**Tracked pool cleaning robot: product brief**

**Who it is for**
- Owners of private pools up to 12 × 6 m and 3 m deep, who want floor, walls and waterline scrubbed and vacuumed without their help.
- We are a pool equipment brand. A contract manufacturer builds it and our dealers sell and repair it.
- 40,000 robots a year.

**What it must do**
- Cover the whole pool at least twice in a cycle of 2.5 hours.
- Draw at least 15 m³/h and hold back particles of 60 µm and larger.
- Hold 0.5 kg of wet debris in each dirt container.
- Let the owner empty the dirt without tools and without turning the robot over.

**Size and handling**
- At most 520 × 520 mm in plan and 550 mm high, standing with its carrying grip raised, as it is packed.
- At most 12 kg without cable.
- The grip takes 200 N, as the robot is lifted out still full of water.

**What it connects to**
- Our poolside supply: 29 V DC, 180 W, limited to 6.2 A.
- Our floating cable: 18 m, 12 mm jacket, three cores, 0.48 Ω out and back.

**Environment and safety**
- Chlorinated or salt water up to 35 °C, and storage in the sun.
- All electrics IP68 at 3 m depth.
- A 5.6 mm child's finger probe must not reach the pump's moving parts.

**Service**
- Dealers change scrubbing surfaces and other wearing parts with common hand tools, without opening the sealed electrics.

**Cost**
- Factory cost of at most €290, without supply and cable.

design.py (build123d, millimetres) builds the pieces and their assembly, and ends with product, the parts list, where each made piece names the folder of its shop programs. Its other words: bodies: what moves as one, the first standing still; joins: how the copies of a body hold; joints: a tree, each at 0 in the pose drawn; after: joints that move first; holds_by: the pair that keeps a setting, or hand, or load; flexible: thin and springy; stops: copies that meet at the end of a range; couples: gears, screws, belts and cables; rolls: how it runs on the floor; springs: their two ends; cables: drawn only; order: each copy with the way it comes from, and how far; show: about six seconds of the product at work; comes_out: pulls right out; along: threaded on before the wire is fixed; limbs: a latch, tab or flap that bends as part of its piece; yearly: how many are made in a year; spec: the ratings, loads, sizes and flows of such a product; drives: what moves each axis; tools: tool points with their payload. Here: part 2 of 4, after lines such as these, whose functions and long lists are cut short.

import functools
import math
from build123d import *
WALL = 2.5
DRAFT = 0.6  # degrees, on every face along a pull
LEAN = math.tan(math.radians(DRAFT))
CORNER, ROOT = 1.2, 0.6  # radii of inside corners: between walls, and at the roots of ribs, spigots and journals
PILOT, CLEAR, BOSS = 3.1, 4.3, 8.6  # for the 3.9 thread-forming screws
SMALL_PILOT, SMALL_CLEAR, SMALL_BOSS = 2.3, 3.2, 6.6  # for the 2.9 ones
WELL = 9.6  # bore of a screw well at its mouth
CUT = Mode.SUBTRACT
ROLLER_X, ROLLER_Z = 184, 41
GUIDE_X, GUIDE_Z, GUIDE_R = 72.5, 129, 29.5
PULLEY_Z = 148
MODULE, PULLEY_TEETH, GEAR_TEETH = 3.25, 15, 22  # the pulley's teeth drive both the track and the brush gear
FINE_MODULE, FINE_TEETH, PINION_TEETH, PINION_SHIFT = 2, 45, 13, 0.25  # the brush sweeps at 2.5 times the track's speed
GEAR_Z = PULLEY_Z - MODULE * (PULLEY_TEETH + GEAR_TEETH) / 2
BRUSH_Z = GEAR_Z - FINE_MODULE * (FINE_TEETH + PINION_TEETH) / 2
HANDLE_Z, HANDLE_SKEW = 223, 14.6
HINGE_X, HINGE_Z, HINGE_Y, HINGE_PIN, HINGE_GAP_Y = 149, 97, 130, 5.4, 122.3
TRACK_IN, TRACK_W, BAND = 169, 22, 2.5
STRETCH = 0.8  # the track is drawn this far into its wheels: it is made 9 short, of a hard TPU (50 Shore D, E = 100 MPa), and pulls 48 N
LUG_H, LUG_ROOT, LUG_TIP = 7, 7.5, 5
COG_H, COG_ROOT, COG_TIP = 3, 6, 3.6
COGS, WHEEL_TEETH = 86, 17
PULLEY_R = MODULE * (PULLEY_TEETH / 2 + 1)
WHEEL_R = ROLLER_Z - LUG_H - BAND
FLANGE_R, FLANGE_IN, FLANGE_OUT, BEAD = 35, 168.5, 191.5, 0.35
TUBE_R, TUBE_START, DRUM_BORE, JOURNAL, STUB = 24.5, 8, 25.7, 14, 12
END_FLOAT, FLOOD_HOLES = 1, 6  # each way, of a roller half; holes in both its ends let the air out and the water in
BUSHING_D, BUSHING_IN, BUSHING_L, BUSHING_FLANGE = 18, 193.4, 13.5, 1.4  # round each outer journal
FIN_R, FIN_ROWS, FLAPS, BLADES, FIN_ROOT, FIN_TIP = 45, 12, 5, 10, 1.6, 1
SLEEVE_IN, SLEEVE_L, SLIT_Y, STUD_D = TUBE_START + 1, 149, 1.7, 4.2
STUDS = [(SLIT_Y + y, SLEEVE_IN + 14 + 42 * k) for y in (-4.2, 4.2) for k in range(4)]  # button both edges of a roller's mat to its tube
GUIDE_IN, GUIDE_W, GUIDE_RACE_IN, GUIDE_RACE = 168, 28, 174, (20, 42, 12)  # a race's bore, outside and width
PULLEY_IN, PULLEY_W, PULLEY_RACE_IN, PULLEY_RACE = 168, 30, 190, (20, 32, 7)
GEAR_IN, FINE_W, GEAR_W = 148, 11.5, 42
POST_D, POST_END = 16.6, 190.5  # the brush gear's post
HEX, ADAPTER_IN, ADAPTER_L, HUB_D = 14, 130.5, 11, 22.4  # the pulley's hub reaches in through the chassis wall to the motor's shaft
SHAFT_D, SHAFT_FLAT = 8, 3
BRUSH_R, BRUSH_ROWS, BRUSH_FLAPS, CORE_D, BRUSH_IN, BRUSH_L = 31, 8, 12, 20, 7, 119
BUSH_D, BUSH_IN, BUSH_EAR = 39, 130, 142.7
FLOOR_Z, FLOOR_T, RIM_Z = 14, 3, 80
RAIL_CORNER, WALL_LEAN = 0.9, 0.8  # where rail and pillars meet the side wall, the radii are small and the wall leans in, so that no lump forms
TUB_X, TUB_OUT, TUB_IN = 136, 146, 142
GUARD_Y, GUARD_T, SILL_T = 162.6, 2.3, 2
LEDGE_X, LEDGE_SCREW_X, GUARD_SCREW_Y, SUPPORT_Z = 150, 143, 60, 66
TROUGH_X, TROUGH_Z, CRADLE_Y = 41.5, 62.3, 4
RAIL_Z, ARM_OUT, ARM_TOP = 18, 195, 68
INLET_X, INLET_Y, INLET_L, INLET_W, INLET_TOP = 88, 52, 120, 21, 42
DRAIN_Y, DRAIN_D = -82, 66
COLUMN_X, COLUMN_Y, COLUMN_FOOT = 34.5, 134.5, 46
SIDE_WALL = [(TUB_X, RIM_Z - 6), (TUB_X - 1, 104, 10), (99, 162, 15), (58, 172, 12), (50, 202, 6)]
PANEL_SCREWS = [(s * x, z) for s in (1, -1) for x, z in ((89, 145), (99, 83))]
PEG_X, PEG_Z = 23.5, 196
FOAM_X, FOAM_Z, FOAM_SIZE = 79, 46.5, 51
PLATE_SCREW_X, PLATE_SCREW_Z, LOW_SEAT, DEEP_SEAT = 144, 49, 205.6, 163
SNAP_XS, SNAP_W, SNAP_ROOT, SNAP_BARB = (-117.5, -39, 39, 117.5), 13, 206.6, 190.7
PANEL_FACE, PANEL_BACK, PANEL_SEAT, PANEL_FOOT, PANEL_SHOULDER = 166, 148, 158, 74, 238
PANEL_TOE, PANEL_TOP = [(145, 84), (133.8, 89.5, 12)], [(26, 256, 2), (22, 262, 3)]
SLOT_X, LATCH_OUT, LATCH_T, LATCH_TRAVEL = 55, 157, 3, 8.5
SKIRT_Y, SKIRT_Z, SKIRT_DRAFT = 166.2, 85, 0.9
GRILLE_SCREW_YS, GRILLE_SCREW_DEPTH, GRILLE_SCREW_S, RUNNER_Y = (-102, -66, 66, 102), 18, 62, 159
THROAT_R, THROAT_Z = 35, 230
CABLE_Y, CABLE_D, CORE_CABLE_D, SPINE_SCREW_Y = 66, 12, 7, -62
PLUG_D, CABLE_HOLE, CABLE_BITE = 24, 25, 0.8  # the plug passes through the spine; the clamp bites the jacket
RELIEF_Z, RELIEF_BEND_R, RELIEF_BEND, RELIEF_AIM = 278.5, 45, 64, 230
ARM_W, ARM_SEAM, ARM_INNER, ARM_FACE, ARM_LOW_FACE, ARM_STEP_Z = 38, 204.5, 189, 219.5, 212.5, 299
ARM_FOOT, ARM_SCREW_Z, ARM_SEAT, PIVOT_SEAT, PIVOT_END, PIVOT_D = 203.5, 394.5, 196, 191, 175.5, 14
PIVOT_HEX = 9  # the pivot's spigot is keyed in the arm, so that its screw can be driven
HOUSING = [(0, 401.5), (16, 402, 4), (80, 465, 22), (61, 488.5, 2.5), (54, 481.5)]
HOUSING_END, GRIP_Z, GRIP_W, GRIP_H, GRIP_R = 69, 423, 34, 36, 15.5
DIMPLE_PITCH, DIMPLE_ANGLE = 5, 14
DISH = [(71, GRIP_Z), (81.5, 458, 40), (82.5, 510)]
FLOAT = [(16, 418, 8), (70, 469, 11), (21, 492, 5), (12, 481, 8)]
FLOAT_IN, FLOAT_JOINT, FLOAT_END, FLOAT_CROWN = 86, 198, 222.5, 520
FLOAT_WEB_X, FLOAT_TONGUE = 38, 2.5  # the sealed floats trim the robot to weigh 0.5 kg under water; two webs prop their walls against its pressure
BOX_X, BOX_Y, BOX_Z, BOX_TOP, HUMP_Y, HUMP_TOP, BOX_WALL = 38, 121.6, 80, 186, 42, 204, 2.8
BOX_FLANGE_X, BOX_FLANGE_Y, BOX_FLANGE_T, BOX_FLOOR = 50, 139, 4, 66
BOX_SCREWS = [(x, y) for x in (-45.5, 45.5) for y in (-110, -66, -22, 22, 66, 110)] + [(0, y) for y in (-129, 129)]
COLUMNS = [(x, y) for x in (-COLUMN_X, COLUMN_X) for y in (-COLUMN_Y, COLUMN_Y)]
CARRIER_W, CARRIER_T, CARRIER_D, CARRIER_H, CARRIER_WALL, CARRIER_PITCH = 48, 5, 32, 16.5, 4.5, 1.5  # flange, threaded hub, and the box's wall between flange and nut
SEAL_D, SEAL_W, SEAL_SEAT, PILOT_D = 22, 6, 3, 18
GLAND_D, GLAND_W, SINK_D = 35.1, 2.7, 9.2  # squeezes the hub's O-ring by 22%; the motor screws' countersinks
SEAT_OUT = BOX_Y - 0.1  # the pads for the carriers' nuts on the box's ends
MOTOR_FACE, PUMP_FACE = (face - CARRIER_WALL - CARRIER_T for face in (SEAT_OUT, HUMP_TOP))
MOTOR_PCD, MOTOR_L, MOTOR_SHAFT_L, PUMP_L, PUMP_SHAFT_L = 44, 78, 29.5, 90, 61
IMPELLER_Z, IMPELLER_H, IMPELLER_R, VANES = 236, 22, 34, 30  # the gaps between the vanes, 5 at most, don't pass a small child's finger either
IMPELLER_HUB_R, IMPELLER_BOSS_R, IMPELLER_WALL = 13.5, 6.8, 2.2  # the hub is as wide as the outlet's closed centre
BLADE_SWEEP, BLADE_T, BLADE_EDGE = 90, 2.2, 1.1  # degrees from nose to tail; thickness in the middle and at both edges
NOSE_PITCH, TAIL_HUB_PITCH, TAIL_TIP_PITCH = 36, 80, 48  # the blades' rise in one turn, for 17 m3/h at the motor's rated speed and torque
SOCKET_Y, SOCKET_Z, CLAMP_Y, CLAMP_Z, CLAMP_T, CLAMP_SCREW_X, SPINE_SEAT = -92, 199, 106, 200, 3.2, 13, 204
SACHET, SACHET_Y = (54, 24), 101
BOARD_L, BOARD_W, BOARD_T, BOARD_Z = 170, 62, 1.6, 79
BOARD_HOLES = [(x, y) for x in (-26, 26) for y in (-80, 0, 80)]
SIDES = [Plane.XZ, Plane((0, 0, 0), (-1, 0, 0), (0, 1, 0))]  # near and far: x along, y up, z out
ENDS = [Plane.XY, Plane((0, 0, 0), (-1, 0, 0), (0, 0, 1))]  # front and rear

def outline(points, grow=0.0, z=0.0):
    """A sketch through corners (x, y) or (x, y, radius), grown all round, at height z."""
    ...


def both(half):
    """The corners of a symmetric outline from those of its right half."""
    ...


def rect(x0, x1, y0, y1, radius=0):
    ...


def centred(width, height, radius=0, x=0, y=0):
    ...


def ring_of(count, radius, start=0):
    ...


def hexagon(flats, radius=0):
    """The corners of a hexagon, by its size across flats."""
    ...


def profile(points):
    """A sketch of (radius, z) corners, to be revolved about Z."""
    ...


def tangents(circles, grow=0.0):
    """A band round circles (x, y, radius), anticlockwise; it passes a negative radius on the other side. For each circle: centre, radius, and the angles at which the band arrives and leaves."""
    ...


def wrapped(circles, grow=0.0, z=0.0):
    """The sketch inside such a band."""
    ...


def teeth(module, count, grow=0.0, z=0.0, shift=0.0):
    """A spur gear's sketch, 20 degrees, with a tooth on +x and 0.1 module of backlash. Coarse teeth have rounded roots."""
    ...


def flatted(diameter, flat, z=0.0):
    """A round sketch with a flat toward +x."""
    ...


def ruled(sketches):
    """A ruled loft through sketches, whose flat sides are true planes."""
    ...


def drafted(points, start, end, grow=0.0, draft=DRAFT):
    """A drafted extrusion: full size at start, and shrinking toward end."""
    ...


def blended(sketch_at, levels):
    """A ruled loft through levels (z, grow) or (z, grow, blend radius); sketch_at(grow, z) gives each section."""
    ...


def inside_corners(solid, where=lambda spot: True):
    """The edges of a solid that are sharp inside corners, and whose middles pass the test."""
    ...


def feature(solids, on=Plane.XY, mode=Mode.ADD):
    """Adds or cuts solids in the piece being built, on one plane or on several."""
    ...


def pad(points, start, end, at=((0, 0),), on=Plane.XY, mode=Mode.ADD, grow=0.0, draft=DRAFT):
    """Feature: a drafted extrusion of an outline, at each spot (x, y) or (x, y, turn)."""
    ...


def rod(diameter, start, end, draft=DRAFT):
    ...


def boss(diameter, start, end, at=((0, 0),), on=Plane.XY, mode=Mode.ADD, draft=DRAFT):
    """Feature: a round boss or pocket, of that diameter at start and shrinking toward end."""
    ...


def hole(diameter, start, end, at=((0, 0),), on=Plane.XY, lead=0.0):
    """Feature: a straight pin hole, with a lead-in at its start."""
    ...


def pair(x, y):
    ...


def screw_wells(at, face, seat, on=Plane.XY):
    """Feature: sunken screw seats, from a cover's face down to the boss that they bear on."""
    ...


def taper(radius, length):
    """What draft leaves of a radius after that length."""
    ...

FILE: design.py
def make_sill():
    """Closes the body under the grille, out to the side panels and the lid's skirt, and clamps the roller guard."""
    foot, reach, skirt, front = RIM_Z + GUARD_T, RUNNER_Y - 0.6, SKIRT_Y - WALL - 0.5, HINGE_X + 4.3
    wall = lambda start, end: rect(front - WALL, front, start, end)
    with BuildPart() as sill:
        pad(wall(-reach, reach), foot, HINGE_Z - 1.5)
        pad(rect(front - 6, front - 1, 1 - reach, reach - 1), foot, foot + SILL_T)
        pad(rect(TUB_X + 2, front - 1, 10 - HINGE_Y, HINGE_Y - 10, 2), foot, foot + SILL_T)
        for side in (1, -1):
            pad(wall(side * HINGE_Y, side * skirt), foot, HINGE_Z - 5.2)
            pad(wall(side * (HINGE_GAP_Y + 0.3), side * HINGE_Y), foot, HINGE_Z + 3.4)  # fills the grille's notch beside the hinge block
            pad(rect(PANEL_TOE[0][0] + 0.4, front - 1, side * (HINGE_Y + 6), side * (skirt - 0.1)), foot, foot + SILL_T)
            pad(centred(10, 10.6, x=front, y=side * (HINGE_Y + 1.9)), HINGE_Z - 7.4, HINGE_Z + 5, mode=CUT, draft=-DRAFT)  # clears the hinge
        fillet(inside_corners(sill.part, lambda spot: abs(spot.Z - foot - SILL_T) < 0.01), CORNER)
        hole(CLEAR, foot, foot + SILL_T, [(LEDGE_SCREW_X, y) for y in (-GUARD_SCREW_Y, GUARD_SCREW_Y)])
    return sill.part


def bent(section, start, end):
    """A section carried along the strain relief's bend, between two angles."""
    axis = Axis((RELIEF_BEND_R, 0, 0), (0, 1, 0))
    return Solid.revolve(section, end - start, axis).rotate(axis, start)


def make_strain_relief():
    """Rings on thin webs that stand crosswise in turn; the foot snaps into the spine."""
    bore, neck, slot, step = CABLE_D / 2, CABLE_HOLE / 2 - 0.1, 3.8, 8.6
    ring = Face(Wire.make_circle(11.5), [Wire.make_circle(bore)])
    ends = [0, *(4 + step * k + edge for k in range(6) for edge in (0, slot)), RELIEF_BEND]
    with BuildPart() as relief:
        revolve(profile([(bore, 0), (15, 0), (16, -1), (16, -2.5), (neck, -2.5), (neck, -5.4), (neck + 1.6, -5.4), (neck - 0.4, -11), (bore, -11)]), Axis.Z)
        add([bent(ring, start, end) for start, end in zip(ends[::2], ends[1::2])])
        add([bent(Rot(0, 0, 90 * k + turn) * outline(rect(bore + 0.3, 10.8, -3, 3)), ends[2 * k + 1], ends[2 * k + 2]) for k in range(6) for turn in (0, 180)])
    return relief.part


# ================================================================ Handle

def haunch(grow=0.0):
    """An arm of the near side with its crowned inner face, which sweeps on under the float's housing."""
    side_view = [(230, 180), (ARM_INNER, 180), (ARM_INNER, 397, 32), (100, 398, 8), (100, 430), (230, 430)]
    reach = ARM_W / 2 + 2
    crowned = blended(functools.partial(outline, side_view), [(reach * t, grow - drop) for t, drop in ((-1, 4.4), (-0.7, 1.6), (-0.4, 0.3), (0, 0), (0.4, 0.3), (0.7, 1.6), (1, 4.4))])
    front_view = both([(ARM_W / 2, ARM_FOOT, 18.5), (ARM_W / 2, 414)])
    return Plane((0, 0, 0), (0, -1, 0), (-1, 0, 0)) * crowned & SIDES[0] * drafted(front_view, ARM_SEAM + 2 * bool(grow), 90, grow)


def between_housings(grow=0.0):
    """What is taken from the housings' inner ends: a slight vee, and the dish."""
    vee = drafted(both([(0, -HOUSING_END), (100, -HOUSING_END - 3), (100, HOUSING_END + 3), (0, HOUSING_END)]), 380, 520, grow, 0)
    return [vee, Solid.revolve(profile([(0, GRIP_Z - grow), *((r + grow * 1.1, z - grow * (k == 0), *rest) for k, (r, z, *rest) in enumerate(DISH)), (0, DISH[-1][1])]), 360, Axis.Z)]


def bridge_opening():
    return both([(33, 462, 6), (55, 480.6), (55, 481.8), (98, 525)])


def bridge_room():
    """The near half's inside, which one slide forms."""
    pivot, screw, side, (vee, dish) = [(0, HANDLE_Z)], [(0, ARM_SCREW_Z)], SIDES[0], between_housings(WALL)
    rounded = [(*corner[:2], max(corner[2], 5.5)) if len(corner) > 2 else corner for corner in HOUSING]  # wall and draft leave a radius in each corner
    with BuildPart() as room:
        pad(both(rounded), ARM_SEAM + 2, 60, on=side, grow=-WALL)
        split(bisect_by=Plane.YZ)
        pad([(28, 412), (30.4, 412), (30.4, 431.2), (28, 429)], 55, 108, on=side, mode=CUT, grow=0.1)  # a rib that cradles the float
        fillet([edge for edge in room.edges() if 27 < edge.center().X < 31 and edge.center().Z < GRIP_Z and edge.length > 40], CORNER + 0.2)
        add(vee, mode=CUT)
        fillet([edge for edge in room.faces().sort_by(Axis.Y)[-1].edges() if edge.center().X > 1], CORNER)
        mirror(about=Plane.YZ)
        add(dish, mode=CUT)
        pad(centred(2, 28, y=438), 65, FLOAT_IN - 0.1, pair(29.2, 0), side, CUT)  # ribs that stop the float
        pad(centred(GRIP_W, GRIP_H, GRIP_R, y=GRIP_Z), 90, 1.3, on=side, grow=-WALL + 0.2)
        with BuildPart() as channel:  # in the arm, rounded from the pivot up
            add(haunch(-WALL).split(Plane.XY.offset(HANDLE_Z), Keep.TOP))
            fillet(channel.edges().filter_by(Axis.Z).group_by(Axis.Y)[1], CORNER)
            add(haunch(-WALL).split(Plane.XY.offset(HANDLE_Z), Keep.BOTTOM))
        boss(19.4, ARM_SEAM - 4, PIVOT_END + WALL, pivot, side)
        boss(15, PIVOT_END, PIVOT_SEAT, pivot, side, CUT)
        boss(BOSS + 0.4, 160, ARM_SEAT, screw, side, CUT)
        boss(PILOT, ARM_SEAT + 1, ARM_SEAT - 17, screw, side, draft=0)
        pad(hexagon(PIVOT_HEX + 0.45, 1), PIVOT_SEAT + 1, PIVOT_END - 1, pivot, side)
    return room.part


def grip_dimples():
    """Staggered rows of shallow dimples on the grip's front; the back has the same."""
    dimple, (width, height) = Solid.make_cone(0.5, 1.5, 0.55, Plane.XY.offset(-0.35)), (GRIP_W / 2 - GRIP_R, GRIP_H / 2 - GRIP_R)
    for row in range(-4, 5):
        normal = Vector(1, 0, 0).rotate(Axis.Y, -DIMPLE_ANGLE * row)
        for k in range(-13, 14 - row % 2):
            spot = Vector(width, DIMPLE_PITCH * (k + row % 2 / 2), GRIP_Z + math.copysign(height, row) * bool(row)) + normal * GRIP_R
            yield Plane(spot, (0, 1, 0), normal).location * dimple


def make_handle_bridge():
    grip = extrude(Plane.XZ * outline(centred(GRIP_W, GRIP_H, GRIP_R, y=GRIP_Z)), 90, both=True)
    with BuildPart() as bridge:
        pad(both(HOUSING[:3] + [(54, 497)]), ARM_SEAM, 60, on=SIDES)
        add(grip)
        for gap in between_housings():  # they leave the grip, and round its roots
            with BuildPart(mode=CUT) as space:
                add(gap.split(Plane.YZ) - grip)
                fillet([edge for edge in space.edges() if abs(edge.center().Y) > 60 and grip.distance_to(edge.position_at(0.5)) < 0.01 and edge.center().X > 0.1], CORNER)
                mirror(about=Plane.YZ)
        feature([haunch()], ENDS)
        feature([Solid.revolve(profile([(0, PIVOT_END), (9.5, PIVOT_END), (12, PIVOT_END + 3, 5), (12, ARM_INNER + 4), (0, ARM_INNER + 4)]), 360, Axis.Z).moved(Pos(0, HANDLE_Z))], SIDES)
        feature([bridge_room()], ENDS, CUT)
        fillet(inside_corners(bridge.part, lambda spot: abs(spot.Y) < 2 and abs(spot.Z - GRIP_Z) < GRIP_H / 2 - 1 and abs(spot.X) < GRIP_W / 2), CORNER)  # round the grip's middle wall
        fillet(inside_corners(bridge.part, lambda spot: abs(abs(spot.Y) - PIVOT_END - WALL) < 0.01), 0.8)
        pad(bridge_opening(), ARM_SEAM, 60, on=SIDES, mode=CUT)
        feature(list(grip_dimples()), ENDS, CUT)
    return bridge.part


def cover_window():
    return both([*FLOAT[:2], (54, 476.6), (54, 481), (93, 520)])


def arm_cover_body(inset=0.0):
    """The cover's Y, and the thinner foot below the step; with an inset, the room inside."""
    rim = ARM_SEAM - bool(inset)
    head = both([(ARM_W / 2, 250, 8), (ARM_W / 2, 405, 8), HOUSING[2], (45, 506, 9)])
    foot = both([(ARM_W / 2, ARM_FOOT, 18.5), (ARM_W / 2, 320, 8)])
    levels = lambda face, bevel: [(rim, bool(inset) * LEAN - inset), (face - bevel - 0.4 * inset, -(face - bevel - 0.4 * inset - ARM_SEAM) * LEAN - inset, 4 - inset), (face - inset, -0.8 * bevel - 0.4 * inset - 0.2, 4 - inset)]
    step = Plane.YZ * drafted([(190, 190), (ARM_STEP_Z - 20 + inset * 1.4, 190), (ARM_STEP_Z + 14 + inset * 1.4, 232), (190, 232)], -40, 40, draft=0)
    return blended(functools.partial(outline, head), levels(ARM_FACE, 6)) - step + blended(functools.partial(outline, foot), levels(ARM_LOW_FACE, 4.5))


def make_arm_cover():
    with BuildPart() as cover:
        add(arm_cover_body())
        add(arm_cover_body(WALL) - drafted(cover_window(), ARM_FACE, ARM_SEAM - 2, 2.8, DRAFT), mode=CUT)
        pad(cover_window(), ARM_SEAM - 1, ARM_FACE + 1, mode=CUT, grow=0.3, draft=-DRAFT)
        fillet(inside_corners(cover.part, lambda spot: spot.Z > ARM_FACE - WALL - 0.1 and ARM_SCREW_Z < spot.Y < FLOAT[1][1]), 1)  # behind the window's wall
        screw_wells([(0, ARM_SCREW_Z)], ARM_FACE, ARM_SEAT)
        screw_wells([(0, HANDLE_Z)], ARM_LOW_FACE, PIVOT_SEAT)
        for z, face in ((ARM_SCREW_Z, ARM_FACE), (HANDLE_Z, ARM_LOW_FACE)):
            fillet(inside_corners(cover.part, lambda spot: WELL / 2 + 1 < math.hypot(spot.X, spot.Y - z) < 8), CORNER)
            boss(WELL + 3.6, face + 0.5, face - 1.4, [(0, z)], mode=CUT, draft=45)
    return cover.part


def float_webs(start, end):
    return [drafted(centred(1.4, 100, x=x, y=455), start, end, draft=-DRAFT) for x in (-FLOAT_WEB_X, FLOAT_WEB_X)]


def make_float_shell():
    peg = [(0, GRIP_Z + 8.5)]
    with BuildPart() as shell:
        add(blended(functools.partial(outline, both(FLOAT)), [(FLOAT_JOINT, 0), (FLOAT_IN, -1.1, 1.5)]))
        boss(12, FLOAT_IN + 1, 72, peg)  # reaches into the grip
        add(drafted(both(FLOAT), FLOAT_JOINT + 1, FLOAT_IN + 3, -2.2) - float_webs(FLOAT_JOINT - FLOAT_TONGUE - 0.3, FLOAT_IN), mode=CUT)
        fillet(inside_corners(shell.part), CORNER)
        boss(7.6, FLOAT_IN + 4, 74.2, peg, mode=CUT)
        boss(4, FLOAT_IN - 0.3, FLOAT_IN + 0.7, [(0, 468)], mode=CUT, draft=45)  # a dimple in its face
    return shell.part


def crowned_end(face):
    """All that lies inside the float's crowned end."""
    return Pos(0, 460, face - FLOAT_CROWN) * Rot(90, 90, 0) * Solid.make_cylinder(FLOAT_CROWN, 200, Plane.XY.offset(-100))


def make_float_cap():
    with BuildPart() as cap:
        pad(both(FLOAT), FLOAT_JOINT, FLOAT_END + 1)
        add(crowned_end(FLOAT_END), mode=Mode.INTERSECT)
        fillet(cap.faces().sort_by(Axis.Z)[-1].edges(), 1.8)
        pad(centred(20, 3.4, y=FLOAT[0][1] - 1.2), ARM_SEAM - 3, ARM_SEAM - 0.2)  # lies behind the arm cover
        pad(both(FLOAT), FLOAT_JOINT + 0.1, FLOAT_JOINT - FLOAT_TONGUE, grow=-2.25, draft=0)  # the weld's tongue
        add((drafted(both(FLOAT), FLOAT_JOINT - 3, FLOAT_END, -3.6) & crowned_end(FLOAT_END - WALL)) - float_webs(FLOAT_JOINT - 4, FLOAT_END), mode=CUT)
        fillet(inside_corners(cap.part, lambda spot: spot.Z > ARM_SEAM), 1)
        boss(4, FLOAT_END + 0.3, FLOAT_END - 0.7, [(0, 455)], mode=CUT, draft=45)  # a dimple in its face
    return cap.part


def make_handle_pivot():
    head = LATCH_OUT - 0.3  # lies behind the latch even where the handle stands square
    with BuildPart() as pivot:
        revolve(profile([(4, head - 2.8), (10, head - 2.8), (10, head), (PIVOT_D / 2, head), (taper(PIVOT_D / 2, PIVOT_END - head), PIVOT_END), (0, PIVOT_END), (0, PIVOT_END - 2), (3.8, PIVOT_END - 2)]), Axis.Z)
        add(blended(functools.partial(outline, hexagon(PIVOT_HEX, 1)), [(PIVOT_END, 0), (PIVOT_SEAT - 0.7, -0.16), (PIVOT_SEAT - 0.2, -0.6)]))
        boss(PILOT + 0.16, PIVOT_SEAT, PIVOT_END - 2, mode=CUT)
    return pivot.part


# ================================================================ Chassis

def chassis_room():
    """The inside of the tub, less what stands in it."""
    inlet = centred(INLET_W, INLET_L, 1.5, INLET_X, INLET_Y)
    floor = FLOOR_Z + FLOOR_T
    with BuildPart() as room:
        pad(centred(2 * (TUB_X - 3), 2 * TUB_IN, 2), floor, 215, draft=-DRAFT)
        add(blended(functools.partial(outline, centred(2 * TROUGH_X + 6, 320)), [(floor - 1, 0), (TROUGH_Z + 3, -0.5, 4)]), mode=CUT)
        pad(inlet, floor - 1, INLET_TOP, on=ENDS, mode=CUT, grow=WALL)
        boss(BOSS + 0.4, TROUGH_Z, BOX_Z - BOX_FLANGE_T, COLUMNS, mode=CUT)
    return room.part


def rail_windows():
    """Where the lower half of the mould passes through the rail: four for the side plate's hooks, one for the brush's pinion."""
    return [rect(x - SNAP_W / 2, x + SNAP_W / 2, -191, -184) for x in SNAP_XS] + [rect(-BUSH_D / 2 - 1, BUSH_D / 2 + 1, -165, -TUB_OUT)]


ARM_ZONE = [(-ARM_OUT - 0.3, 10), (-ARM_OUT + 0.45, 80), (-230, 80), (-230, 10)]  # all that lies outside the near arms' drafted inner face

def roller_arm(hand):
    """One of the near side's two arms, with a hook that is open downward."""
    plate = [(TUB_X - 1.8, RAIL_Z - 0.5), (150, RAIL_Z - 0.5), (160, 27), (211, 27, 6), (211, ARM_TOP, 26), (TUB_X - 1.8, ARM_TOP)]
    pillar = [(TUB_X - 3, RAIL_Z), (TUB_X + 0.4, RAIL_Z), (TUB_X + 1.1, ARM_TOP + 0.6), (112, ARM_TOP + 0.6), (112, ARM_TOP - 2.8), (TUB_X - 2.5, ARM_TOP - 2.8)]
    ribs = [(TUB_X - 1.8, 21), (TUB_X + 0.5, 21), (TUB_X + 0.5, ARM_TOP - 2.5), (182, ARM_TOP - 2.5), (182, ARM_TOP), (TUB_X - 1.8, ARM_TOP)]
    handed = lambda points: [(hand * p[0], *p[1:]) for p in points]
    with BuildPart() as arm:
        extrude(Plane.YZ * outline(ARM_ZONE), 230, both=True)
        pad(handed(plate), ARM_OUT - 1, ARM_OUT + 3, on=SIDES[0], mode=Mode.INTERSECT, draft=0)
        pad(centred(BUSHING_D + 0.2, 40, BUSHING_D / 2, y=BUSHING_D / 2 - 19.9), ARM_OUT - 1, ARM_OUT + 4, [(hand * ROLLER_X, ROLLER_Z)], SIDES[0], CUT, draft=0)
        pad(handed(pillar), TUB_OUT - 1, ARM_OUT + 1, on=SIDES[0])
        pad(handed(rect(108.5, TUB_X - 1, 41.3, 44.7)), TUB_OUT - 1, ARM_OUT - 3, on=SIDES[0])
        pad(handed(ribs), ARM_OUT + 2, ARM_OUT + 6.5, on=SIDES[0], draft=0)
        boss(BOSS, ARM_OUT + 2, LOW_SEAT, [(hand * PLATE_SCREW_X, PLATE_SCREW_Z)], SIDES[0])
        fillet(inside_corners(arm.part, lambda spot: abs(spot.X) > TUB_X and abs(spot.Z - ROLLER_Z) < 5 and -spot.Y < ARM_OUT), CORNER)
        fillet(inside_corners(arm.part, lambda spot: -spot.Y > ARM_OUT + 2 and ROLLER_Z < spot.Z < ARM_TOP - 2), CORNER)
        hole(PILOT, LOW_SEAT, ARM_OUT - 1, [(hand * PLATE_SCREW_X, PLATE_SCREW_Z)], SIDES[0], 0.5)
    return arm.part


def make_chassis():
    guides, gear, foam = pair(GUIDE_X, GUIDE_Z), [(0, GEAR_Z)], pair(FOAM_X, FOAM_Z)
    drain = [(INLET_X + x, DRAIN_Y + y) for x, y in ring_of(6, 19)]
    ledge = [(LEDGE_SCREW_X, y) for y in (-GUARD_SCREW_Y, GUARD_SCREW_Y)]
    lean = [(TUB_OUT - WALL_LEAN, FLOOR_Z), (TUB_OUT + 1, FLOOR_Z), (TUB_OUT, ARM_TOP + 2.5)]
    with BuildPart() as chassis:
        extrude(Plane.XZ * outline(both([(TUB_X, FLOOR_Z, 4), (TUB_X + 0.7, RIM_Z - 3, CORNER), (LEDGE_X, RIM_Z - 3), (LEDGE_X, RIM_Z)])), TUB_OUT, both=True)
        pad(both(SIDE_WALL), TUB_OUT, TUB_IN - 0.5, on=SIDES, draft=0)
        feature([Plane.YZ * drafted(lean, -LEDGE_X, LEDGE_X, draft=0)], ENDS, CUT)
        add(chassis_room(), mode=CUT)
        fillet(inside_corners(chassis.part, lambda spot: spot.Z < RIM_Z - 1), CORNER)
        # underside: the brush's trough, two inlets and two drains
        with BuildPart(mode=Mode.PRIVATE) as trough:
            add(blended(functools.partial(outline, centred(2 * TROUGH_X, 2 * TUB_IN + 2, 2)), [(FLOOR_Z - 1, 0), (TROUGH_Z, -0.5, 1.5)]))
            pad(centred(2 * TROUGH_X + 4, 2.8, y=CRADLE_Y), TROUGH_Z + 1, BRUSH_Z + 0.2, on=ENDS, mode=CUT)
            extrude(Plane.XZ * Face(Wire.make_circle(8.85, Plane((0, BRUSH_Z, 0)))), 8, both=True)
            boss(BOSS + 0.2, TROUGH_Z + 1, COLUMN_FOOT, COLUMNS, mode=CUT)
        add(trough.part, mode=CUT)
        fillet(inside_corners(chassis.part, lambda spot: abs(spot.Y) < BRUSH_IN and BRUSH_Z + 1 < spot.Z < RIM_Z - 1), CORNER)
        hole(PILOT, COLUMN_FOOT - 1, BOX_Z, COLUMNS)
        hole(4, TROUGH_Z - 1, TROUGH_Z + 4, [(15, COLUMN_Y)], ENDS)  # vent the trough
        pad(centred(INLET_W, INLET_L, 1.5, INLET_X, INLET_Y), FLOOR_Z, INLET_TOP + 1, on=ENDS, mode=CUT)
        pad(centred(INLET_W, INLET_L, 1.5, INLET_X, INLET_Y), FLOOR_Z - 0.5, FLOOR_Z + 2.5, on=ENDS, mode=CUT, grow=2.6, draft=45)
        boss(DRAIN_D + 2, FLOOR_Z - 1, FLOOR_Z + 1, [(INLET_X, DRAIN_Y)], ENDS, CUT)
        hole(14, FLOOR_Z, FLOOR_Z + 4, drain, ENDS)
        hole(5, FLOOR_Z, FLOOR_Z + 4, [(INLET_X, DRAIN_Y)], ENDS)
        # the ledges at both ends carry guard, hinges and roller support
        boss(BOSS - 0.6, RIM_Z - 2, RIM_Z - 11, ledge, ENDS)
        boss(BOSS, RIM_Z - 2, SUPPORT_Z, [(LEDGE_SCREW_X, 0)], ENDS)
        pad(rect(TUB_X - 1, LEDGE_SCREW_X + 2.5, -1.1, 1.1), RIM_Z - 2, RIM_Z - 10.5, [(0, y) for y in (0, -9, 9, -GUARD_SCREW_Y, GUARD_SCREW_Y, -100, 100)], ENDS)  # gussets
        hole(PILOT, RIM_Z, SUPPORT_Z - 1, ledge + [(LEDGE_SCREW_X, 0)], ENDS)
        hole(SMALL_CLEAR, RIM_Z + 1, RIM_Z - 4, [(LEDGE_SCREW_X, y) for y in (-HINGE_Y, HINGE_Y)], ENDS)
        # each side: rail, arms, and the posts of wheels, gear and foam
        pad(rect(1 - TUB_X, TUB_X - 1, RAIL_Z - 0.5, RAIL_Z + 2.9), TUB_OUT - 1, ARM_OUT, on=SIDES)
        feature([roller_arm(1), roller_arm(-1)], ENDS)
        fillet(inside_corners(chassis.part, lambda spot: abs(spot.X) < TUB_X - 2 and TUB_OUT - 1 < abs(spot.Y) < ARM_OUT - 5), RAIL_CORNER)
        feature([drafted(window, RAIL_Z - 3, RAIL_Z + 5, draft=0) for window in rail_windows()], ENDS, CUT)
        pad(centred(BUSH_D + 0.3, 60, BUSH_D / 2, y=BRUSH_Z + BUSH_D / 2 - 29.85), TUB_IN - 1, TUB_OUT + 1, on=SIDES, mode=CUT, draft=0)
        boss(HUB_D + 0.4, TUB_OUT, TUB_IN - 1, [(0, PULLEY_Z)], SIDES, CUT)  # for the pulley's hub
        boss(GUIDE_RACE[0] + 0.65, TUB_OUT, GUIDE_RACE_IN, guides, SIDES)
        boss(GUIDE_RACE[0] - 0.1, GUIDE_RACE_IN, GUIDE_RACE_IN + GUIDE_RACE[2], guides, SIDES, draft=0)
        boss(GUIDE_RACE[0] - 0.1, GUIDE_RACE_IN + GUIDE_RACE[2], GUIDE_RACE_IN + 15, guides, SIDES, draft=10)
        for turn in (0, 90):  # four prongs carry each guide wheel's race
            pad(centred(25.6, 3), TUB_OUT, GUIDE_RACE_IN, [(*spot, turn) for spot in guides], SIDES)
        boss(15.6, GUIDE_RACE_IN + 15, TUB_OUT, guides, SIDES, CUT)
        boss(BOSS, TUB_OUT, DEEP_SEAT, guides, SIDES)
        boss(POST_D, TUB_OUT, POST_END, gear, SIDES)
        boss(12, POST_END, TUB_IN - 1, gear, SIDES, CUT)
        boss(POST_D, TUB_OUT - 1, 172, foam, SIDES)
        boss(12.4, 172, TUB_OUT - WALL_LEAN, foam, SIDES, CUT)
        boss(BOSS, TUB_OUT, PANEL_SEAT, PANEL_SCREWS, SIDES)
        fillet(inside_corners(chassis.part, lambda spot: TUB_OUT - 1 < abs(spot.Y) < DEEP_SEAT and abs(spot.X) < FOAM_X + FOAM_SIZE / 2 and spot.Z > BRUSH_Z), CORNER)  # the posts' roots
        hole(PILOT, DEEP_SEAT, TUB_OUT + 1, guides, SIDES, 0.5)
        hole(PILOT, PANEL_SEAT, TUB_OUT - 0.5, PANEL_SCREWS, SIDES, 0.5)
        pad(centred(5.4, 4), TUB_OUT, PANEL_FACE - 1, pair(PEG_X, PEG_Z), SIDES)
    return chassis.part


def make_drain_valve():
    """A rubber disc under the floor: the pump sucks it shut, and it lets the water out when the robot is lifted."""
    with BuildPart() as valve:
        revolve(profile([(0, -2.2), (4, -2.2), (5, -1.6), (DRAIN_D / 2, -1), (DRAIN_D / 2, 0), (2.45, 0), (2.45, 2.1), (3.2, 2.1), (1.8, 6), (0, 6)]), Axis.Z)
    return valve.part


def make_foam_block():
    with BuildPart() as block:
        pad(centred(FOAM_SIZE + 4, FOAM_SIZE, 3), 0, 47, draft=1)
        boss(POST_D - 0.6, 0, 27, mode=CUT)
        boss(POST_D + 1.2, 0, 1.5, mode=CUT, draft=45)  # leads the post in, and clears its root
        revolve(profile([(10, 47), (10.5, 44), (13.5, 44), (14, 47)]), Axis.Z, mode=CUT)
    return block.part


# ================================================================ Track, wheels and rollers

def track_circles():
    """The track's middle line: round both end wheels, under both guide wheels and over the pulley."""
    middle = BAND / 2 - STRETCH
    return both([(ROLLER_X, ROLLER_Z, WHEEL_R + middle), (GUIDE_X, GUIDE_Z, -GUIDE_R - LUG_H - middle), (0, PULLEY_Z, PULLEY_R + middle)])


@functools.cache
def cog_spots():
    """Each of the track's inner teeth from the top of the pulley on: its place, and the angle of the outward normal."""
    arcs, stretches = tangents(track_circles()), []
    for (c, r, a, b), (d, s, e, _) in zip(arcs, arcs[1:] + arcs[:1]):
        start, end = c + Vector(math.cos(b), math.sin(b)) * r, d + Vector(math.cos(e), math.sin(e)) * s
        stretches.append((r * (b - a), lambda t, c=c, r=r, a=a, b=b: (c + Vector(math.cos(a + t * (b - a)), math.sin(a + t * (b - a))) * r, a + t * (b - a))))
        stretches.append(((end - start).length, lambda t, start=start, end=end, b=b: (start + (end - start) * t, b)))
    lengths, spots = [length for length, _ in stretches], []
    for k in range(COGS):
        run, index = (sum(lengths[:4]) + lengths[4] / 2 + k * sum(lengths) / COGS) % sum(lengths), 0
        while run > lengths[index]:
            run, index = run - lengths[index], index + 1
        place, angle = stretches[index][1](run / lengths[index])
        spots.append((place, math.degrees(angle)))
    return spots


def make_track():
    half = BAND / 2
    lug = [(half - 1, -LUG_ROOT / 2), (half + LUG_H, -LUG_TIP / 2, 1.5), (half + LUG_H, LUG_TIP / 2, 1.5), (half - 1, LUG_ROOT / 2)]
    cog = outline([(0.5 - half, -COG_ROOT / 2), (-half - COG_H, -COG_TIP / 2, 1), (-half - COG_H, COG_TIP / 2, 1), (0.5 - half, COG_ROOT / 2)])
    places = [Location(place, angle) for place, angle in cog_spots()]
    with BuildPart() as track:
        with BuildSketch():
            add(wrapped(track_circles(), half))
            add(wrapped(track_circles(), -half), mode=CUT)
            add([place * cog for place in places])
        extrude(amount=TRACK_W)
        bevelled = blended(functools.partial(outline, lug), [(0, -0.7), (1, 0), (TRACK_W - 1, 0), (TRACK_W, -0.7)])
        add([place * bevelled for place in places[1::2]])
    return track.part


def toothed(module, count, start, end, shift=0.0):
    """Teeth with draft, full size at start."""
    return ruled([teeth(module, count, 0, start, shift), teeth(module, count, -abs(end - start) * LEAN, end, shift)])


def race_seat(radius, start, end):
    """Corners of a bore for a ball race, with the bead that it snaps behind and a lead-in."""
    return [(radius, start), (radius + (end - start) * LEAN, end), (radius - 0.3, end + 0.2), (radius - 0.3, end + 0.5), (radius + 0.3, end + 1)]


def make_drive_pulley():
    """Once it is drawn off its adapter, nothing ties the motor unit to the sides."""
    flange, seat, tip = FLANGE_OUT - PULLEY_IN, PULLEY_RACE_IN - PULLEY_IN, ADAPTER_IN + 0.3 - PULLEY_IN
    radius, socket = PULLEY_RACE[1] / 2, hexagon(HEX + 0.35, 0.8)
    with BuildPart() as pulley:
        add(toothed(MODULE, PULLEY_TEETH, flange, 0))
        revolve(profile([(0, flange), (31, flange), (30.9, PULLEY_W - 1), (28.7, PULLEY_W - 1), (28.6, flange + 2, CORNER), (radius + 2, flange + 2, CORNER), (radius + 1.9, PULLEY_W), (0, PULLEY_W)]), Axis.Z)
        boss(37.8, 0, seat - 1.7, mode=CUT)
        boss(HUB_D, seat - 1.5, tip)
        fillet(inside_corners(pulley.part, lambda spot: spot.Z < seat), CORNER)
        fillet(inside_corners(pulley.part), 0.5)  # between teeth and flange, where the track's edge runs
        revolve(profile([(0, seat - 0.3), (radius - 2, seat - 0.3), (radius - 2, seat), *race_seat(radius, seat, seat + PULLEY_RACE[2]), (0, PULLEY_W)]), Axis.Z, mode=CUT)
        boss(HUB_D - 5.2, seat, tip + ADAPTER_L + WALL, mode=CUT)
        fillet(inside_corners(pulley.part, lambda spot: spot.Z < 0), CORNER)
        pad(socket, tip, tip + ADAPTER_L + 0.1, mode=CUT)  # a slip fit on the adapter
        fillet(inside_corners(pulley.part, lambda spot: spot.Z < 0), 0.5)
        pad(socket, tip, tip + 0.6, mode=CUT, grow=0.5, draft=45)
    return pulley.part


def shaft_bore(tight, mouth):
    """A flatted bore for a motor's shaft, which opens by its draft toward the mouth."""
    return ruled([flatted(SHAFT_D + 2 * play, SHAFT_FLAT + play, z) for z, play in ((tight, 0.03), (mouth, 0.03 + abs(mouth - tight) * LEAN))])


def make_hex_adapter():
    """Of steel, since the shaft's two flats press on it with 60 MPa at the rated torque."""
    with BuildPart() as adapter:
        with BuildSketch():
            Circle(SHAFT_D / 2 + 0.05)
            Rectangle(2 * SHAFT_FLAT + 0.1, HEX, mode=Mode.INTERSECT)
        extrude(outline(hexagon(HEX, 0.6)), ADAPTER_L, dir=(0, 0, 1))
        extrude(amount=ADAPTER_L, mode=CUT)
    return adapter.part


def make_guide_wheel():
    radius, seat, web = GUIDE_RACE[1] / 2, GUIDE_RACE_IN - GUIDE_IN, 12
    with BuildPart() as wheel:
        revolve(profile([(GUIDE_R + 0.15, 0, 0.6), (GUIDE_R - 0.15, GUIDE_W, 1), (GUIDE_R - 2.3, GUIDE_W), (GUIDE_R - 2.5, web + WALL), (radius + 2.4, web + WALL), (radius + 2.2, GUIDE_W - 1), (radius + 0.45, GUIDE_W - 1),
                         *race_seat(radius, seat, seat + GUIDE_RACE[2])[::-1], (radius - 2.2, seat), (radius - 2.2, seat - WALL), (radius + 2.3, seat - WALL), (radius + 2.4, web), (GUIDE_R - 2.4, web), (GUIDE_R - 2.25, 0)]), Axis.Z)
    return wheel.part


def make_brush_gear():
    """Coarse teeth under the pulley; behind them fine ones, that turn the brush's pinion."""
    rim = MODULE * (GEAR_TEETH / 2 - 1.25) - 1.9
    on_web = lambda spot: abs(spot.Z - FINE_W) < 0.01
    hollow = [(rim - 1, -1.5), (rim + 3.2, -1, 0.9), (rim + 3.2, 1, 0.9), (rim - 1, 1.5)]
    core = drafted(hollow, GEAR_W, FINE_W + CORNER + 0.3)
    spokes = [Rot(0, 0, 40 * k) * drafted(rect(11, rim + 0.8, -1.2, 1.2), FINE_W, GEAR_W - 4) for k in range(9)]
    with BuildPart() as gear:
        add(toothed(FINE_MODULE, FINE_TEETH, FINE_W, 0, -PINION_SHIFT))
        add(toothed(MODULE, GEAR_TEETH, FINE_W, GEAR_W), rotation=(0, 0, 180 / GEAR_TEETH))
        fillet(inside_corners(gear.part, on_web), ROOT)
        boss(2 * rim - 0.7, FINE_W, GEAR_W + 1, mode=CUT, draft=-DRAFT)
        boss(79.2, 0, FINE_W - 2.1, mode=CUT)
        boss(26.4, FINE_W, GEAR_W)
        boss(26.4, FINE_W, 0)
        add(spokes)
        fillet(inside_corners(gear.part, lambda spot: FINE_W - 3 < spot.Z < GEAR_W - 5), CORNER)
        feature([Rot(0, 0, 360 * (k + 0.5) / GEAR_TEETH) * core for k in range(GEAR_TEETH)], mode=CUT)  # the teeth are cored out
        add(spokes)
        boss(21.2, 0, GEAR_W, mode=CUT)
    return gear.part


def make_gear_bushing():
    length, flange = POST_END - TUB_OUT - 0.1, GEAR_IN - TUB_OUT - 0.2
    with BuildPart() as bushing:
        boss(27, 0, flange)
        boss(21, flange, length)
        boss(POST_D + 0.1, 0, length, mode=CUT)
        boss(POST_D + 1.7, 0, 1, mode=CUT, draft=45)  # clears the post's root
    return bushing.part


def make_gear_cap():
    """Its two teeth reach through the gear's post and snap behind the chassis wall."""
    reach = TUB_IN + 0.6 - POST_END
    with BuildPart() as cap:
        revolve(profile([(0, -0.2), (12.5, 0.2), (12.5, 2.1, 0.8), (0, 2.6)]), Axis.Z)
        for hand in (1, -1):
            leg = [(2.8, 0.5), (5.4, 0.5), (5.1, reach), (6, reach), (6, reach - 0.7), (4.5, reach - 3), (3, reach - 3)]
            extrude(Plane.XZ * outline([(hand * x, z) for x, z in leg]), 1.8, both=True)
    return cap.part


def tube_radius(out):
    return taper(TUBE_R, FLANGE_IN - WALL - out)


def make_roller_tube():
    """One roller half, with the toothed end wheel that the track wraps."""
    root, web, end = WHEEL_R - COG_H - 0.5, FLANGE_IN - WALL, FLANGE_OUT - 0.05
    bore, lead = lambda out: tube_radius(out) - WALL, ROOT  # both mouths are chamfered: they lead the spigots in, and clear their roots
    groove = lambda r, z: [(r, z - 1.2), (r + BEAD, z - 0.8), (r + BEAD, z + 0.8), (r, z + 1.2)]
    with BuildPart() as tube:
        revolve(profile([(bore(TUBE_START), TUBE_START + lead), (bore(TUBE_START) + lead, TUBE_START), (tube_radius(TUBE_START), TUBE_START, 0.6), (TUBE_R, web), (FLANGE_R - 2.4, web), (FLANGE_R - 2.3, web - 6), (FLANGE_R - 0.1, web - 6, 1), (FLANGE_R, FLANGE_IN),
                         (root + 0.1, FLANGE_IN), (root - 0.15, end), (DRUM_BORE + 0.05 + lead, end), (DRUM_BORE + 0.05, end - lead), *groove(DRUM_BORE - 0.05, end - 5)[::-1], (DRUM_BORE - 0.25, FLANGE_IN), (bore(FLANGE_IN), FLANGE_IN),
                         *groove(bore(TUBE_START + 5), TUBE_START + 5)[::-1]]), Axis.Z)
        pad([(root - 0.8, -2.2), (WHEEL_R + 0.1, -1.7, 0.7), (WHEEL_R + 0.1, 1.7, 0.7), (root - 0.8, 2.2)], FLANGE_IN, end, [(0, 0, 360 * (k + 0.5) / WHEEL_TEETH) for k in range(WHEEL_TEETH)])
        hole(STUD_D, TUBE_R + 1, TUBE_R / 2, STUDS, Plane.YZ)
    return tube.part


def plug_corners(radius, way):
    """Corners of a spigot that snaps into the roller tube, from its root to its tip. The bead serves only until the roller is fitted: arm and support then trap it."""
    return [(radius, 0, ROOT), (radius, 3.9 * way), (radius + BEAD, 4.3 * way), (radius + BEAD, 5.7 * way), (radius - 0.6, 7.5 * way), (radius - 2.2, 7.5 * way), (radius - 2.3, 0, 1)]


def make_wheel_cap():
    """The end wheel's outer flange and its journal; the dished web takes the bushing's flange."""
    r, face, end = JOURNAL / 2, BUSHING_IN - END_FLOAT - FLANGE_OUT, BUSHING_IN + BUSHING_L - 0.7 - FLANGE_OUT
    back, spigot = face - 2.2, plug_corners(DRUM_BORE - 0.05, -1)
    with BuildPart() as cap:
        revolve(profile([(4.7, back), (spigot[-1][0], back, 0.8), *spigot[-2::-1], (FLANGE_R, 0), (FLANGE_R, 2, 1.2), (25, 2), (24, face), (r, face, ROOT), (r - 0.14, end - 0.6), (r - 0.7, end), (0, end), (0, end - WALL),
                         (4.5, end - WALL, CORNER)]), Axis.Z)
        pad(rect(5.6, spigot[-1][0] + 0.8, -0.9, 0.9, 0.7), back + 0.5, spigot[-2][1], [(0, 0, 360 * (k + 0.5) / FLOOD_HOLES) for k in range(FLOOD_HOLES)])
        fillet(inside_corners(cap.part, lambda spot: math.hypot(spot.X, spot.Y) < spigot[-1][0] + 0.5), ROOT)
        hole(6, back - 1, 2, ring_of(FLOOD_HOLES, 19.5))
    return cap.part


def make_roller_bushing():
    """The wearing part between a journal and the chassis. Its square foot keys it in the arm's hook."""
    r, arm = BUSHING_D / 2, ARM_OUT + 3.2 - BUSHING_IN
    with BuildPart() as bushing:
        boss(BUSHING_D + 9, 0, BUSHING_FLANGE)
        revolve(profile([(0, BUSHING_FLANGE), (r, BUSHING_FLANGE), (r - 0.12, BUSHING_L - 0.6), (r - 0.7, BUSHING_L), (0, BUSHING_L)]), Axis.Z)
        pad(rect(-r, r, -r, -1, 1), BUSHING_FLANGE, arm)
        boss(JOURNAL + 0.25, 0, BUSHING_L, mode=CUT)
        boss(JOURNAL + 1.2, 0, 0.6, mode=CUT, draft=45)
    return bushing.part


def make_roller_disc():
    """Closes the roller's inner end, and runs on the centre support's stub."""
    r = STUB / 2 + 0.12
    with BuildPart() as disc:
        revolve(profile([(r + 0.5, -WALL), (30, -WALL, 1), (30, 0), *plug_corners(tube_radius(TUBE_START) - WALL, 1), (r + 2.4, 0, CORNER), (r + 2.3, 7.5), (r - 0.1, 7.5), (r, 0.5 - WALL)]), Axis.Z)
        hole(5.5, -WALL, 0, ring_of(FLOOD_HOLES, 14))
    return disc.part


def make_roller_sleeve():
    """A mat that is wrapped round the tube and buttoned to it, so that it is changed with the roller in place. Rows of wide, slit fins alternate with rows of narrow, slanted ones."""
    start, end, flap, blade = SLEEVE_IN, SLEEVE_IN + SLEEVE_L, SLEEVE_L / FLAPS, (SLEEVE_L - 6) / BLADES
    root = tube_radius(end) + 0.3
    fin = [(root, -FIN_ROOT / 2), (FIN_R, -FIN_TIP / 2), (FIN_R, FIN_TIP / 2), (root, FIN_ROOT / 2)]
    flaps = [drafted(fin, start + flap * k + 0.6, start + flap * (k + 1) - 0.6, draft=0) for k in range(FLAPS)]
    blades = [Pos(0, 0, start + 3 + blade * (k + 0.5)) * Rot(45, 0, 0) * Plane.YZ.location * drafted(centred(FIN_ROOT, 10.5), root - 0.4, FIN_R - 4, draft=1) for k in range(BLADES)]
    bore = Solid.make_cone(tube_radius(start) - WALL, tube_radius(end) - WALL, SLEEVE_L, Plane.XY.offset(start))
    holes = [Plane.YZ.location * Pos(y, out, math.sqrt((tube_radius(out) - WALL) ** 2 - y * y)) for y, out in STUDS]  # where they open inside the tube
    studs, heads = [place * rod(STUD_D, -1, WALL + 1, 0) for place in holes], [place * rod(STUD_D + 2.2, 1, -4, 20) & bore for place in holes]
    with BuildPart() as sleeve:
        revolve(profile([(tube_radius(start) - 0.2, start), (tube_radius(start) + 2.6, start), (tube_radius(end) + 2.6, end), (tube_radius(end) - 0.2, end)]), Axis.Z)
        pad(rect(0, FIN_R, SLIT_Y - 0.4, SLIT_Y + 0.4), start - 1, end + 1, mode=CUT, draft=0)
        add(studs + heads)
        with PolarLocations(0, FIN_ROWS):
            add(flaps + [Rot(0, 0, 180 / FIN_ROWS) * solid for solid in blades])
    return sleeve.part


def make_roller_support():
    """Carries the inner ends of both roller halves."""
    axle, foot = [(ROLLER_X, ROLLER_Z)], TUB_X + 0.8
    with BuildPart() as support:
        extrude(Plane.XZ * wrapped([(ROLLER_X, ROLLER_Z, 11), (150.5, RIM_Z - 7.2, 4), (150.2, 55, 3)]), 2, both=True)
        pad([*rect(foot, LEDGE_X + 1.5, SUPPORT_Z - 3, RIM_Z - 3)[:3], (foot, RIM_Z - 3, CORNER + 0.3)], 0, 7, on=Plane.XZ)  # a knock on the roller goes into ledge and wall
        boss(15, 0, TUBE_START - WALL - END_FLOAT, axle, Plane.XZ)
        boss(STUB, 2, TUBE_START + 7, axle, Plane.XZ)
        boss(8, TUBE_START + 7, 1.2, axle, Plane.XZ, CUT)
        split(bisect_by=Plane.XZ)
        mirror(about=Plane.XZ)
        pad(rect(TUB_X - 2, LEDGE_SCREW_X + BOSS / 2 + 0.2, -BOSS / 2 - 0.2, BOSS / 2 + 0.2), SUPPORT_Z, RIM_Z, mode=CUT, draft=-DRAFT)
        hole(CLEAR, SUPPORT_Z + 1, SUPPORT_Z - 4, [(LEDGE_SCREW_X, 0)])
    return support.part


# ================================================================ Underside brush

PINION_IN = GEAR_IN


def core_radius(out):
    return taper(CORE_D / 2, PINION_IN - out)


CORE_KEY = rect(7.5, CORE_D / 2 + 0.2, -1.5, 1.5)  # two grooves key the sleeve


def make_brush_core():
    with BuildPart() as core:
        boss(CORE_D, PINION_IN, 0.5)
        add(toothed(FINE_MODULE, PINION_TEETH, PINION_IN, PINION_IN + FINE_W, PINION_SHIFT))
        pad(CORE_KEY, 0, BRUSH_IN + 13, on=ENDS, mode=CUT)
        boss(14, PINION_IN + FINE_W, 62.5, mode=CUT)
        boss(12, 0.5, 60, mode=CUT)
    return core.part


def make_brush_sleeve():
    start, end, flap = BRUSH_IN + 1, BUSH_IN - 0.3, BRUSH_L / BRUSH_FLAPS
    fin = [(core_radius(end) + 1, -FIN_ROOT / 2), (BRUSH_R, -FIN_TIP / 2), (BRUSH_R, FIN_TIP / 2), (core_radius(end) + 1, FIN_ROOT / 2)]
    with BuildPart() as sleeve:
        revolve(profile([(core_radius(start) - 0.2, start), (core_radius(end) + 2.2, start), (core_radius(end) + 2.2, end), (core_radius(end) - 0.2, end)]), Axis.Z)
        feature([Rot(0, 0, 360 * row / BRUSH_ROWS) * drafted(fin, start + flap * k + 1, start + flap * (k + 1) - 1, draft=0) for row in range(BRUSH_ROWS) for k in range(BRUSH_FLAPS)])
        pad(CORE_KEY, start, BRUSH_IN + 12.5, on=ENDS, grow=-0.1)
    return sleeve.part


def make_brush_bearing():
    """A cup that carries the brush's outer journal and shields its pinion from below."""
    r, end, ear = BUSH_D / 2, PINION_IN - 0.3, FLOOR_Z + 3 - BRUSH_Z
    with BuildPart() as bearing:
        revolve(profile([(core_radius(BUSH_IN) + 0.12, BUSH_IN), (r - 0.12, BUSH_IN, 1.5), (r, BUSH_EAR), (r - 0.24, 163), (r - 2.3, 163), (r - 2.65, BUSH_IN + WALL), (12.6, BUSH_IN + WALL), (12.4, end), (core_radius(end) + 0.12, end)]), Axis.Z)
        pad(rect(-r - 1, r + 1, 1, r + 1), TUB_OUT + 1, 164, mode=CUT, draft=-DRAFT)
        boss(2 * 12.45, TUB_OUT, end)
        revolve(profile([(0, BUSH_IN), (core_radius(BUSH_IN) + 0.12, BUSH_IN), (core_radius(end) + 0.12, end), (0, end)]), Axis.Z, mode=CUT)
        for hand in (1, -1):  # ears that lie on the holder
            pad([(hand * x, y) for x, y in rect(14, 25, ear, ear + 2.6)], BUSH_EAR, BUSH_IN + 1.5)
    return bearing.part


def make_brush_holder():
    top, edge = FLOOR_Z + 3, TROUGH_X - 0.5
    with BuildPart() as holder:
        with BuildSketch(Plane.XY.offset(FLOOR_Z)):
            add(outline(centred(2 * edge, 2 * TUB_IN, 2)))
            with GridLocations(1, 2 * 67, 1, 2):
                Rectangle(2 * BRUSH_R + 6, 121.5, mode=CUT)
            with GridLocations(1, 2 * 136, 1, 2):
                Rectangle(30.4, 18, mode=CUT)
        extrude(amount=top - FLOOR_Z)
        pad(centred(2 * edge - 2, 2.4, y=CRADLE_Y), top, BRUSH_Z - 0.2, on=ENDS)  # lower halves of the middle bearings
        extrude(Plane.XZ * Face(Wire.make_circle(8.85, Plane((0, BRUSH_Z, 0)))), 8, both=True, mode=CUT)
        pad(centred(2.4, 2 * 126, x=edge - 1.6), top, top + 9, on=ENDS)
        fillet(inside_corners(holder.part, lambda spot: top - 0.1 < spot.Z < top + 8 and abs(spot.X) < edge - 2 and abs(spot.Y) < 120), 0.9)
        pad(rect(18.5, 27, BUSH_IN - 1, BUSH_IN + 1.2), top, top + 3.5, [(0, 0), (-45.5, 0)], ENDS)  # stops for the bearings' ears
        boss(12.8, top, COLUMN_FOOT, COLUMNS)
        boss(WELL - 0.6, FLOOR_Z, COLUMN_FOOT - WALL, COLUMNS, mode=CUT)
        hole(CLEAR, COLUMN_FOOT + 1, COLUMN_FOOT - 4, COLUMNS)
    return holder.part


# ================================================================ Motor unit

MOTOR_SCREWS = ring_of(4, MOTOR_PCD / 2, 45)
GASKET = centred(2 * BOX_X + 1, 2 * BOX_Y + 1, 6)


def box_body(inset=0.0):
    """The box's outside; with an inset, its room."""
    foot = BOX_Z - bool(inset)
    levels = lambda top: [(foot, bool(inset) * LEAN - inset), (top - inset, -(top - inset - BOX_Z) * LEAN - inset, 4 - inset)]
    ends = blended(functools.partial(outline, centred(2 * BOX_X, 2 * BOX_Y, 6)), levels(BOX_TOP))
    hump = blended(functools.partial(outline, centred(2 * BOX_X + 1, 2 * HUMP_Y + 2, 6)), levels(HUMP_TOP))
    turret = Pos(0, SOCKET_Y) * rod(42 - 2 * inset, BOX_TOP - 8, SOCKET_Z - inset)
    turret = turret.fillet(4 - inset, [turret.edges().sort_by(Axis.Z)[-1]])
    return ends + [hump, turret]


def box_room():
    with BuildPart() as room:
        add(box_body(BOX_WALL))
        half, keys = CARRIER_W / 2 + 0.4, pair(CARRIER_W / 2 + 1.8, 0)  # seats for the carriers' flanges, between two ribs that take the motor's torque
        pad(rect(-half - 1.5, half + 1.5, MOTOR_FACE + CARRIER_T, BOX_Y), BOX_TOP, PULLEY_Z - half, on=ENDS, mode=CUT)
        pad(rect(-2.5, 2.5, MOTOR_FACE + CARRIER_T, BOX_Y), PULLEY_Z - half, BOX_TOP, pair(20, 0), ENDS, CUT, draft=0)  # two lands stand square to the shaft
        pad(rect(-1.6, 1.6, MOTOR_FACE + 1, BOX_Y), BOX_TOP, PULLEY_Z - half, keys, ENDS, CUT)
        pad(centred(2 * half + 2, 2 * half), PUMP_FACE + CARRIER_T, HUMP_TOP, mode=CUT, draft=-DRAFT)
        pad(centred(2.2, 40), PUMP_FACE + 1.5, HUMP_TOP, keys, mode=CUT, draft=-DRAFT)
    return room.part

def make_motor_box():
    flange_top, clamp = BOX_Z + BOX_FLANGE_T, pair(CLAMP_SCREW_X, CLAMP_Y)
    with BuildPart() as box:
        add(box_body())
        pad(centred(2 * BOX_FLANGE_X, 2 * BOX_FLANGE_Y, 5), BOX_Z, flange_top, draft=0)
        fillet(inside_corners(box.part, lambda spot: spot.Z < flange_top + 1), CORNER)
        fillet(inside_corners(box.part, lambda spot: spot.Z > BOX_TOP - 0.1), CORNER)
        boss(BOSS - 0.6, flange_top - 1, flange_top + 10.5, BOX_SCREWS)
        fillet(inside_corners(box.part, lambda spot: abs(spot.Z - flange_top) < 0.01), 0.4)
        rib = ruled([outline(rect(BOX_X - 1.5, reach, -half, half), z=z) for z, reach, half in ((flange_top, 43.2, 1.1), (flange_top + 9, 43, 1), (flange_top + 30, BOX_X - 1, 0.75))])
        feature([Location((0, y, 0), 180 * (x < 0)) * rib for x, y in BOX_SCREWS[:12]])  # from each boss up the wall
        boss(CARRIER_W, BOX_Y - 2, SEAT_OUT, [(0, PULLEY_Z)], SIDES)
        pad(rect(THROAT_R - 3.3, THROAT_R + 1.6, -1.2, 1.2, 0.8), HUMP_TOP - 3, THROAT_Z, [(0, 0, 360 * (k + 0.5) / VANES) for k in range(VANES)])  # vanes carry the throat, and keep fingers off the impeller
        boss(BOSS, BOX_TOP - 1, SPINE_SEAT, [(0, SPINE_SCREW_Y)])
        boss(BOSS, BOX_TOP - 1, CLAMP_Z - 1, clamp)
        fillet(inside_corners(box.part, lambda spot: spot.Z > HUMP_TOP - 3 and abs(spot.Y) < HUMP_Y), ROOT)
        fillet(inside_corners(box.part, lambda spot: abs(spot.Z - BOX_TOP) < 0.01), CORNER)
        for y in (-3, 3):  # the cable's saddle
            pad(centred(2 * CLAMP_SCREW_X - 4, 2, y=CLAMP_Y + y), BOX_TOP - 1, CLAMP_Z - 1)
        extrude(Plane.XZ.offset(-CLAMP_Y) * Face(Wire.make_circle(CABLE_D / 2 - CABLE_BITE, Plane((0, CLAMP_Z, 0)))), 5, both=True, mode=CUT)
        add(box_room(), mode=CUT)
        fillet(inside_corners(box.part, lambda spot: CARRIER_W / 2 + 2.5 < abs(spot.X) < CARRIER_W / 2 + 4 and PULLEY_Z < spot.Z and (abs(spot.Y) < 1 or spot.Z < PULLEY_Z + 10)), ROOT)  # behind the torque ribs
        boss(PILOT + 0.15, BOX_Z, flange_top + 8.7, BOX_SCREWS, mode=CUT)
        hole(CLEAR, BOX_Z, flange_top + 1, COLUMNS)
        boss(PILOT + 0.15, SPINE_SEAT, BOX_TOP + 1, [(0, SPINE_SCREW_Y)], mode=CUT)
        boss(PILOT + 0.15, CLAMP_Z - 1, BOX_TOP, clamp, mode=CUT)
        hole(16.3, SOCKET_Z + 1, SOCKET_Z - 4, [(0, SOCKET_Y)])
        for face, at, on in ((HUMP_TOP, [(0, 0)], Plane.XY), (SEAT_OUT, [(0, PULLEY_Z)], SIDES)):  # for the carriers' hubs and their O-rings
            hole(CARRIER_D + 0.2, face - CARRIER_WALL, face, at, on, 0.4)
            hole(GLAND_D, face, face - GLAND_W, at, on, 0.3)
    return box.part


def make_box_cover():
    under, groove, sump = BOX_Z - BOX_FLANGE_T, 2, centred(2 * BOX_X - 4, 2 * BOX_Y - 4, 6)
    on_floor = lambda spot: spot.Z < under
    with BuildPart() as cover:
        pad(centred(2 * BOX_FLANGE_X, 2 * BOX_FLANGE_Y, 5), BOX_Z, under, draft=0)
        pad(sump, under, BOX_FLOOR)
        fillet(inside_corners(cover.part), CORNER)
        add(blended(functools.partial(outline, sump), [(BOX_Z, -1), (BOX_Z + 5, -1.06), (BOX_Z + 6, -1.6)]))  # an upstand that centres the cover, and keeps the leads off the gasket
        pad(sump, BOX_Z + 6, BOX_FLOOR + BOX_WALL, mode=CUT, grow=-BOX_WALL)
        extrude(outline(GASKET, 1.8, BOX_Z) - outline(GASKET, -1.8, BOX_Z), groove, dir=(0, 0, -1), mode=CUT)
        boss(SMALL_BOSS, BOX_FLOOR + 1, BOARD_Z, BOARD_HOLES)
        fillet(inside_corners(cover.part, on_floor), CORNER)
        pad(centred(*SACHET, 5, y=SACHET_Y), BOX_FLOOR + 1, BOX_FLOOR + 9, grow=1.7)  # a pocket that grips the desiccant
        pad(centred(*SACHET, 5, y=SACHET_Y), BOX_FLOOR + BOX_WALL, BOX_FLOOR + 10, mode=CUT, grow=-0.4, draft=-DRAFT)
        fillet(inside_corners(cover.part, on_floor), ROOT)
        hole(SMALL_PILOT, BOARD_Z, BOX_FLOOR + BOX_WALL + 0.5, BOARD_HOLES, lead=0.4)
        hole(CLEAR, under, BOX_Z, BOX_SCREWS + COLUMNS)
    return cover.part


def make_box_gasket():
    """2.6 high in a groove 2 deep: squeezed by 23%."""
    with BuildPart() as gasket:
        extrude(outline(GASKET, 1.1) - outline(GASKET, -1.1), 2.6, dir=(0, 0, 1))
        chamfer([e for e in gasket.edges() if abs(e.bounding_box().size.Z) < 0.01], 0.5)
    return gasket.part


def make_seal_carrier():
    """Brass. The motor is screwed to its flange inside the box, on heat paste; its hub stands out into the water, and takes the motor's heat there: about 0.6 K/W in the pump's
    stream and 1.2 K/W at the ends, so 13 K for the pump's 22 W. One bore centres the motor's pilot and holds two seals, with grease between them."""
    r, seat = CARRIER_D / 2, SEAL_D / 2
    with BuildPart() as carrier:
        pad(centred(CARRIER_W, CARRIER_W, 7), 0, CARRIER_T, draft=3)
        revolve(profile([(0, CARRIER_T), (r, CARRIER_T), (r, CARRIER_H - 1.1), (r - 1.1, CARRIER_H), (0, CARRIER_H)]), Axis.Z)
        revolve(profile([(0, 0), (PILOT_D / 2 + 0.3, 0), (PILOT_D / 2, 0.3), (PILOT_D / 2, SEAL_SEAT), (seat, SEAL_SEAT), (seat, CARRIER_H - 0.8), (seat + 0.3, CARRIER_H), (0, CARRIER_H)]), Axis.Z, mode=CUT)
        hole(4.5, CARRIER_T, 0, MOTOR_SCREWS, lead=(SINK_D - 4.5) / 2)
    return carrier.part


def blade_between(low, high):
    """A cambered sheet round the impeller's +x axis, from low to high blade thicknesses above its middle. Its pitch grows evenly from the nose, which is low and toward +y, to the tail."""
    def corner(radius, along, level):  # along runs from -1 at the tail to 1 at the nose
        tail = TAIL_HUB_PITCH + (TAIL_TIP_PITCH - TAIL_HUB_PITCH) * (radius - IMPELLER_HUB_R) / (IMPELLER_R - IMPELLER_HUB_R)
        drop = ((tail + NOSE_PITCH) / 2 * along + (tail - NOSE_PITCH) / 4 * (1 - along ** 2)) * BLADE_SWEEP / 720
        thickness = BLADE_T - (BLADE_T - BLADE_EDGE) * along ** 2
        return Vector(radius, 0, IMPELLER_H / 2 - drop + level * thickness).rotate(Axis.Z, along * BLADE_SWEEP / 2)

    inner, outer = IMPELLER_HUB_R - IMPELLER_WALL, IMPELLER_R + 3
    return Solid.make_loft([Wire.make_polygon([corner(radius, k / 4, level) for radius, level in ((inner, low), (outer, low), (outer, high), (inner, high))]) for k in range(-5, 6)])
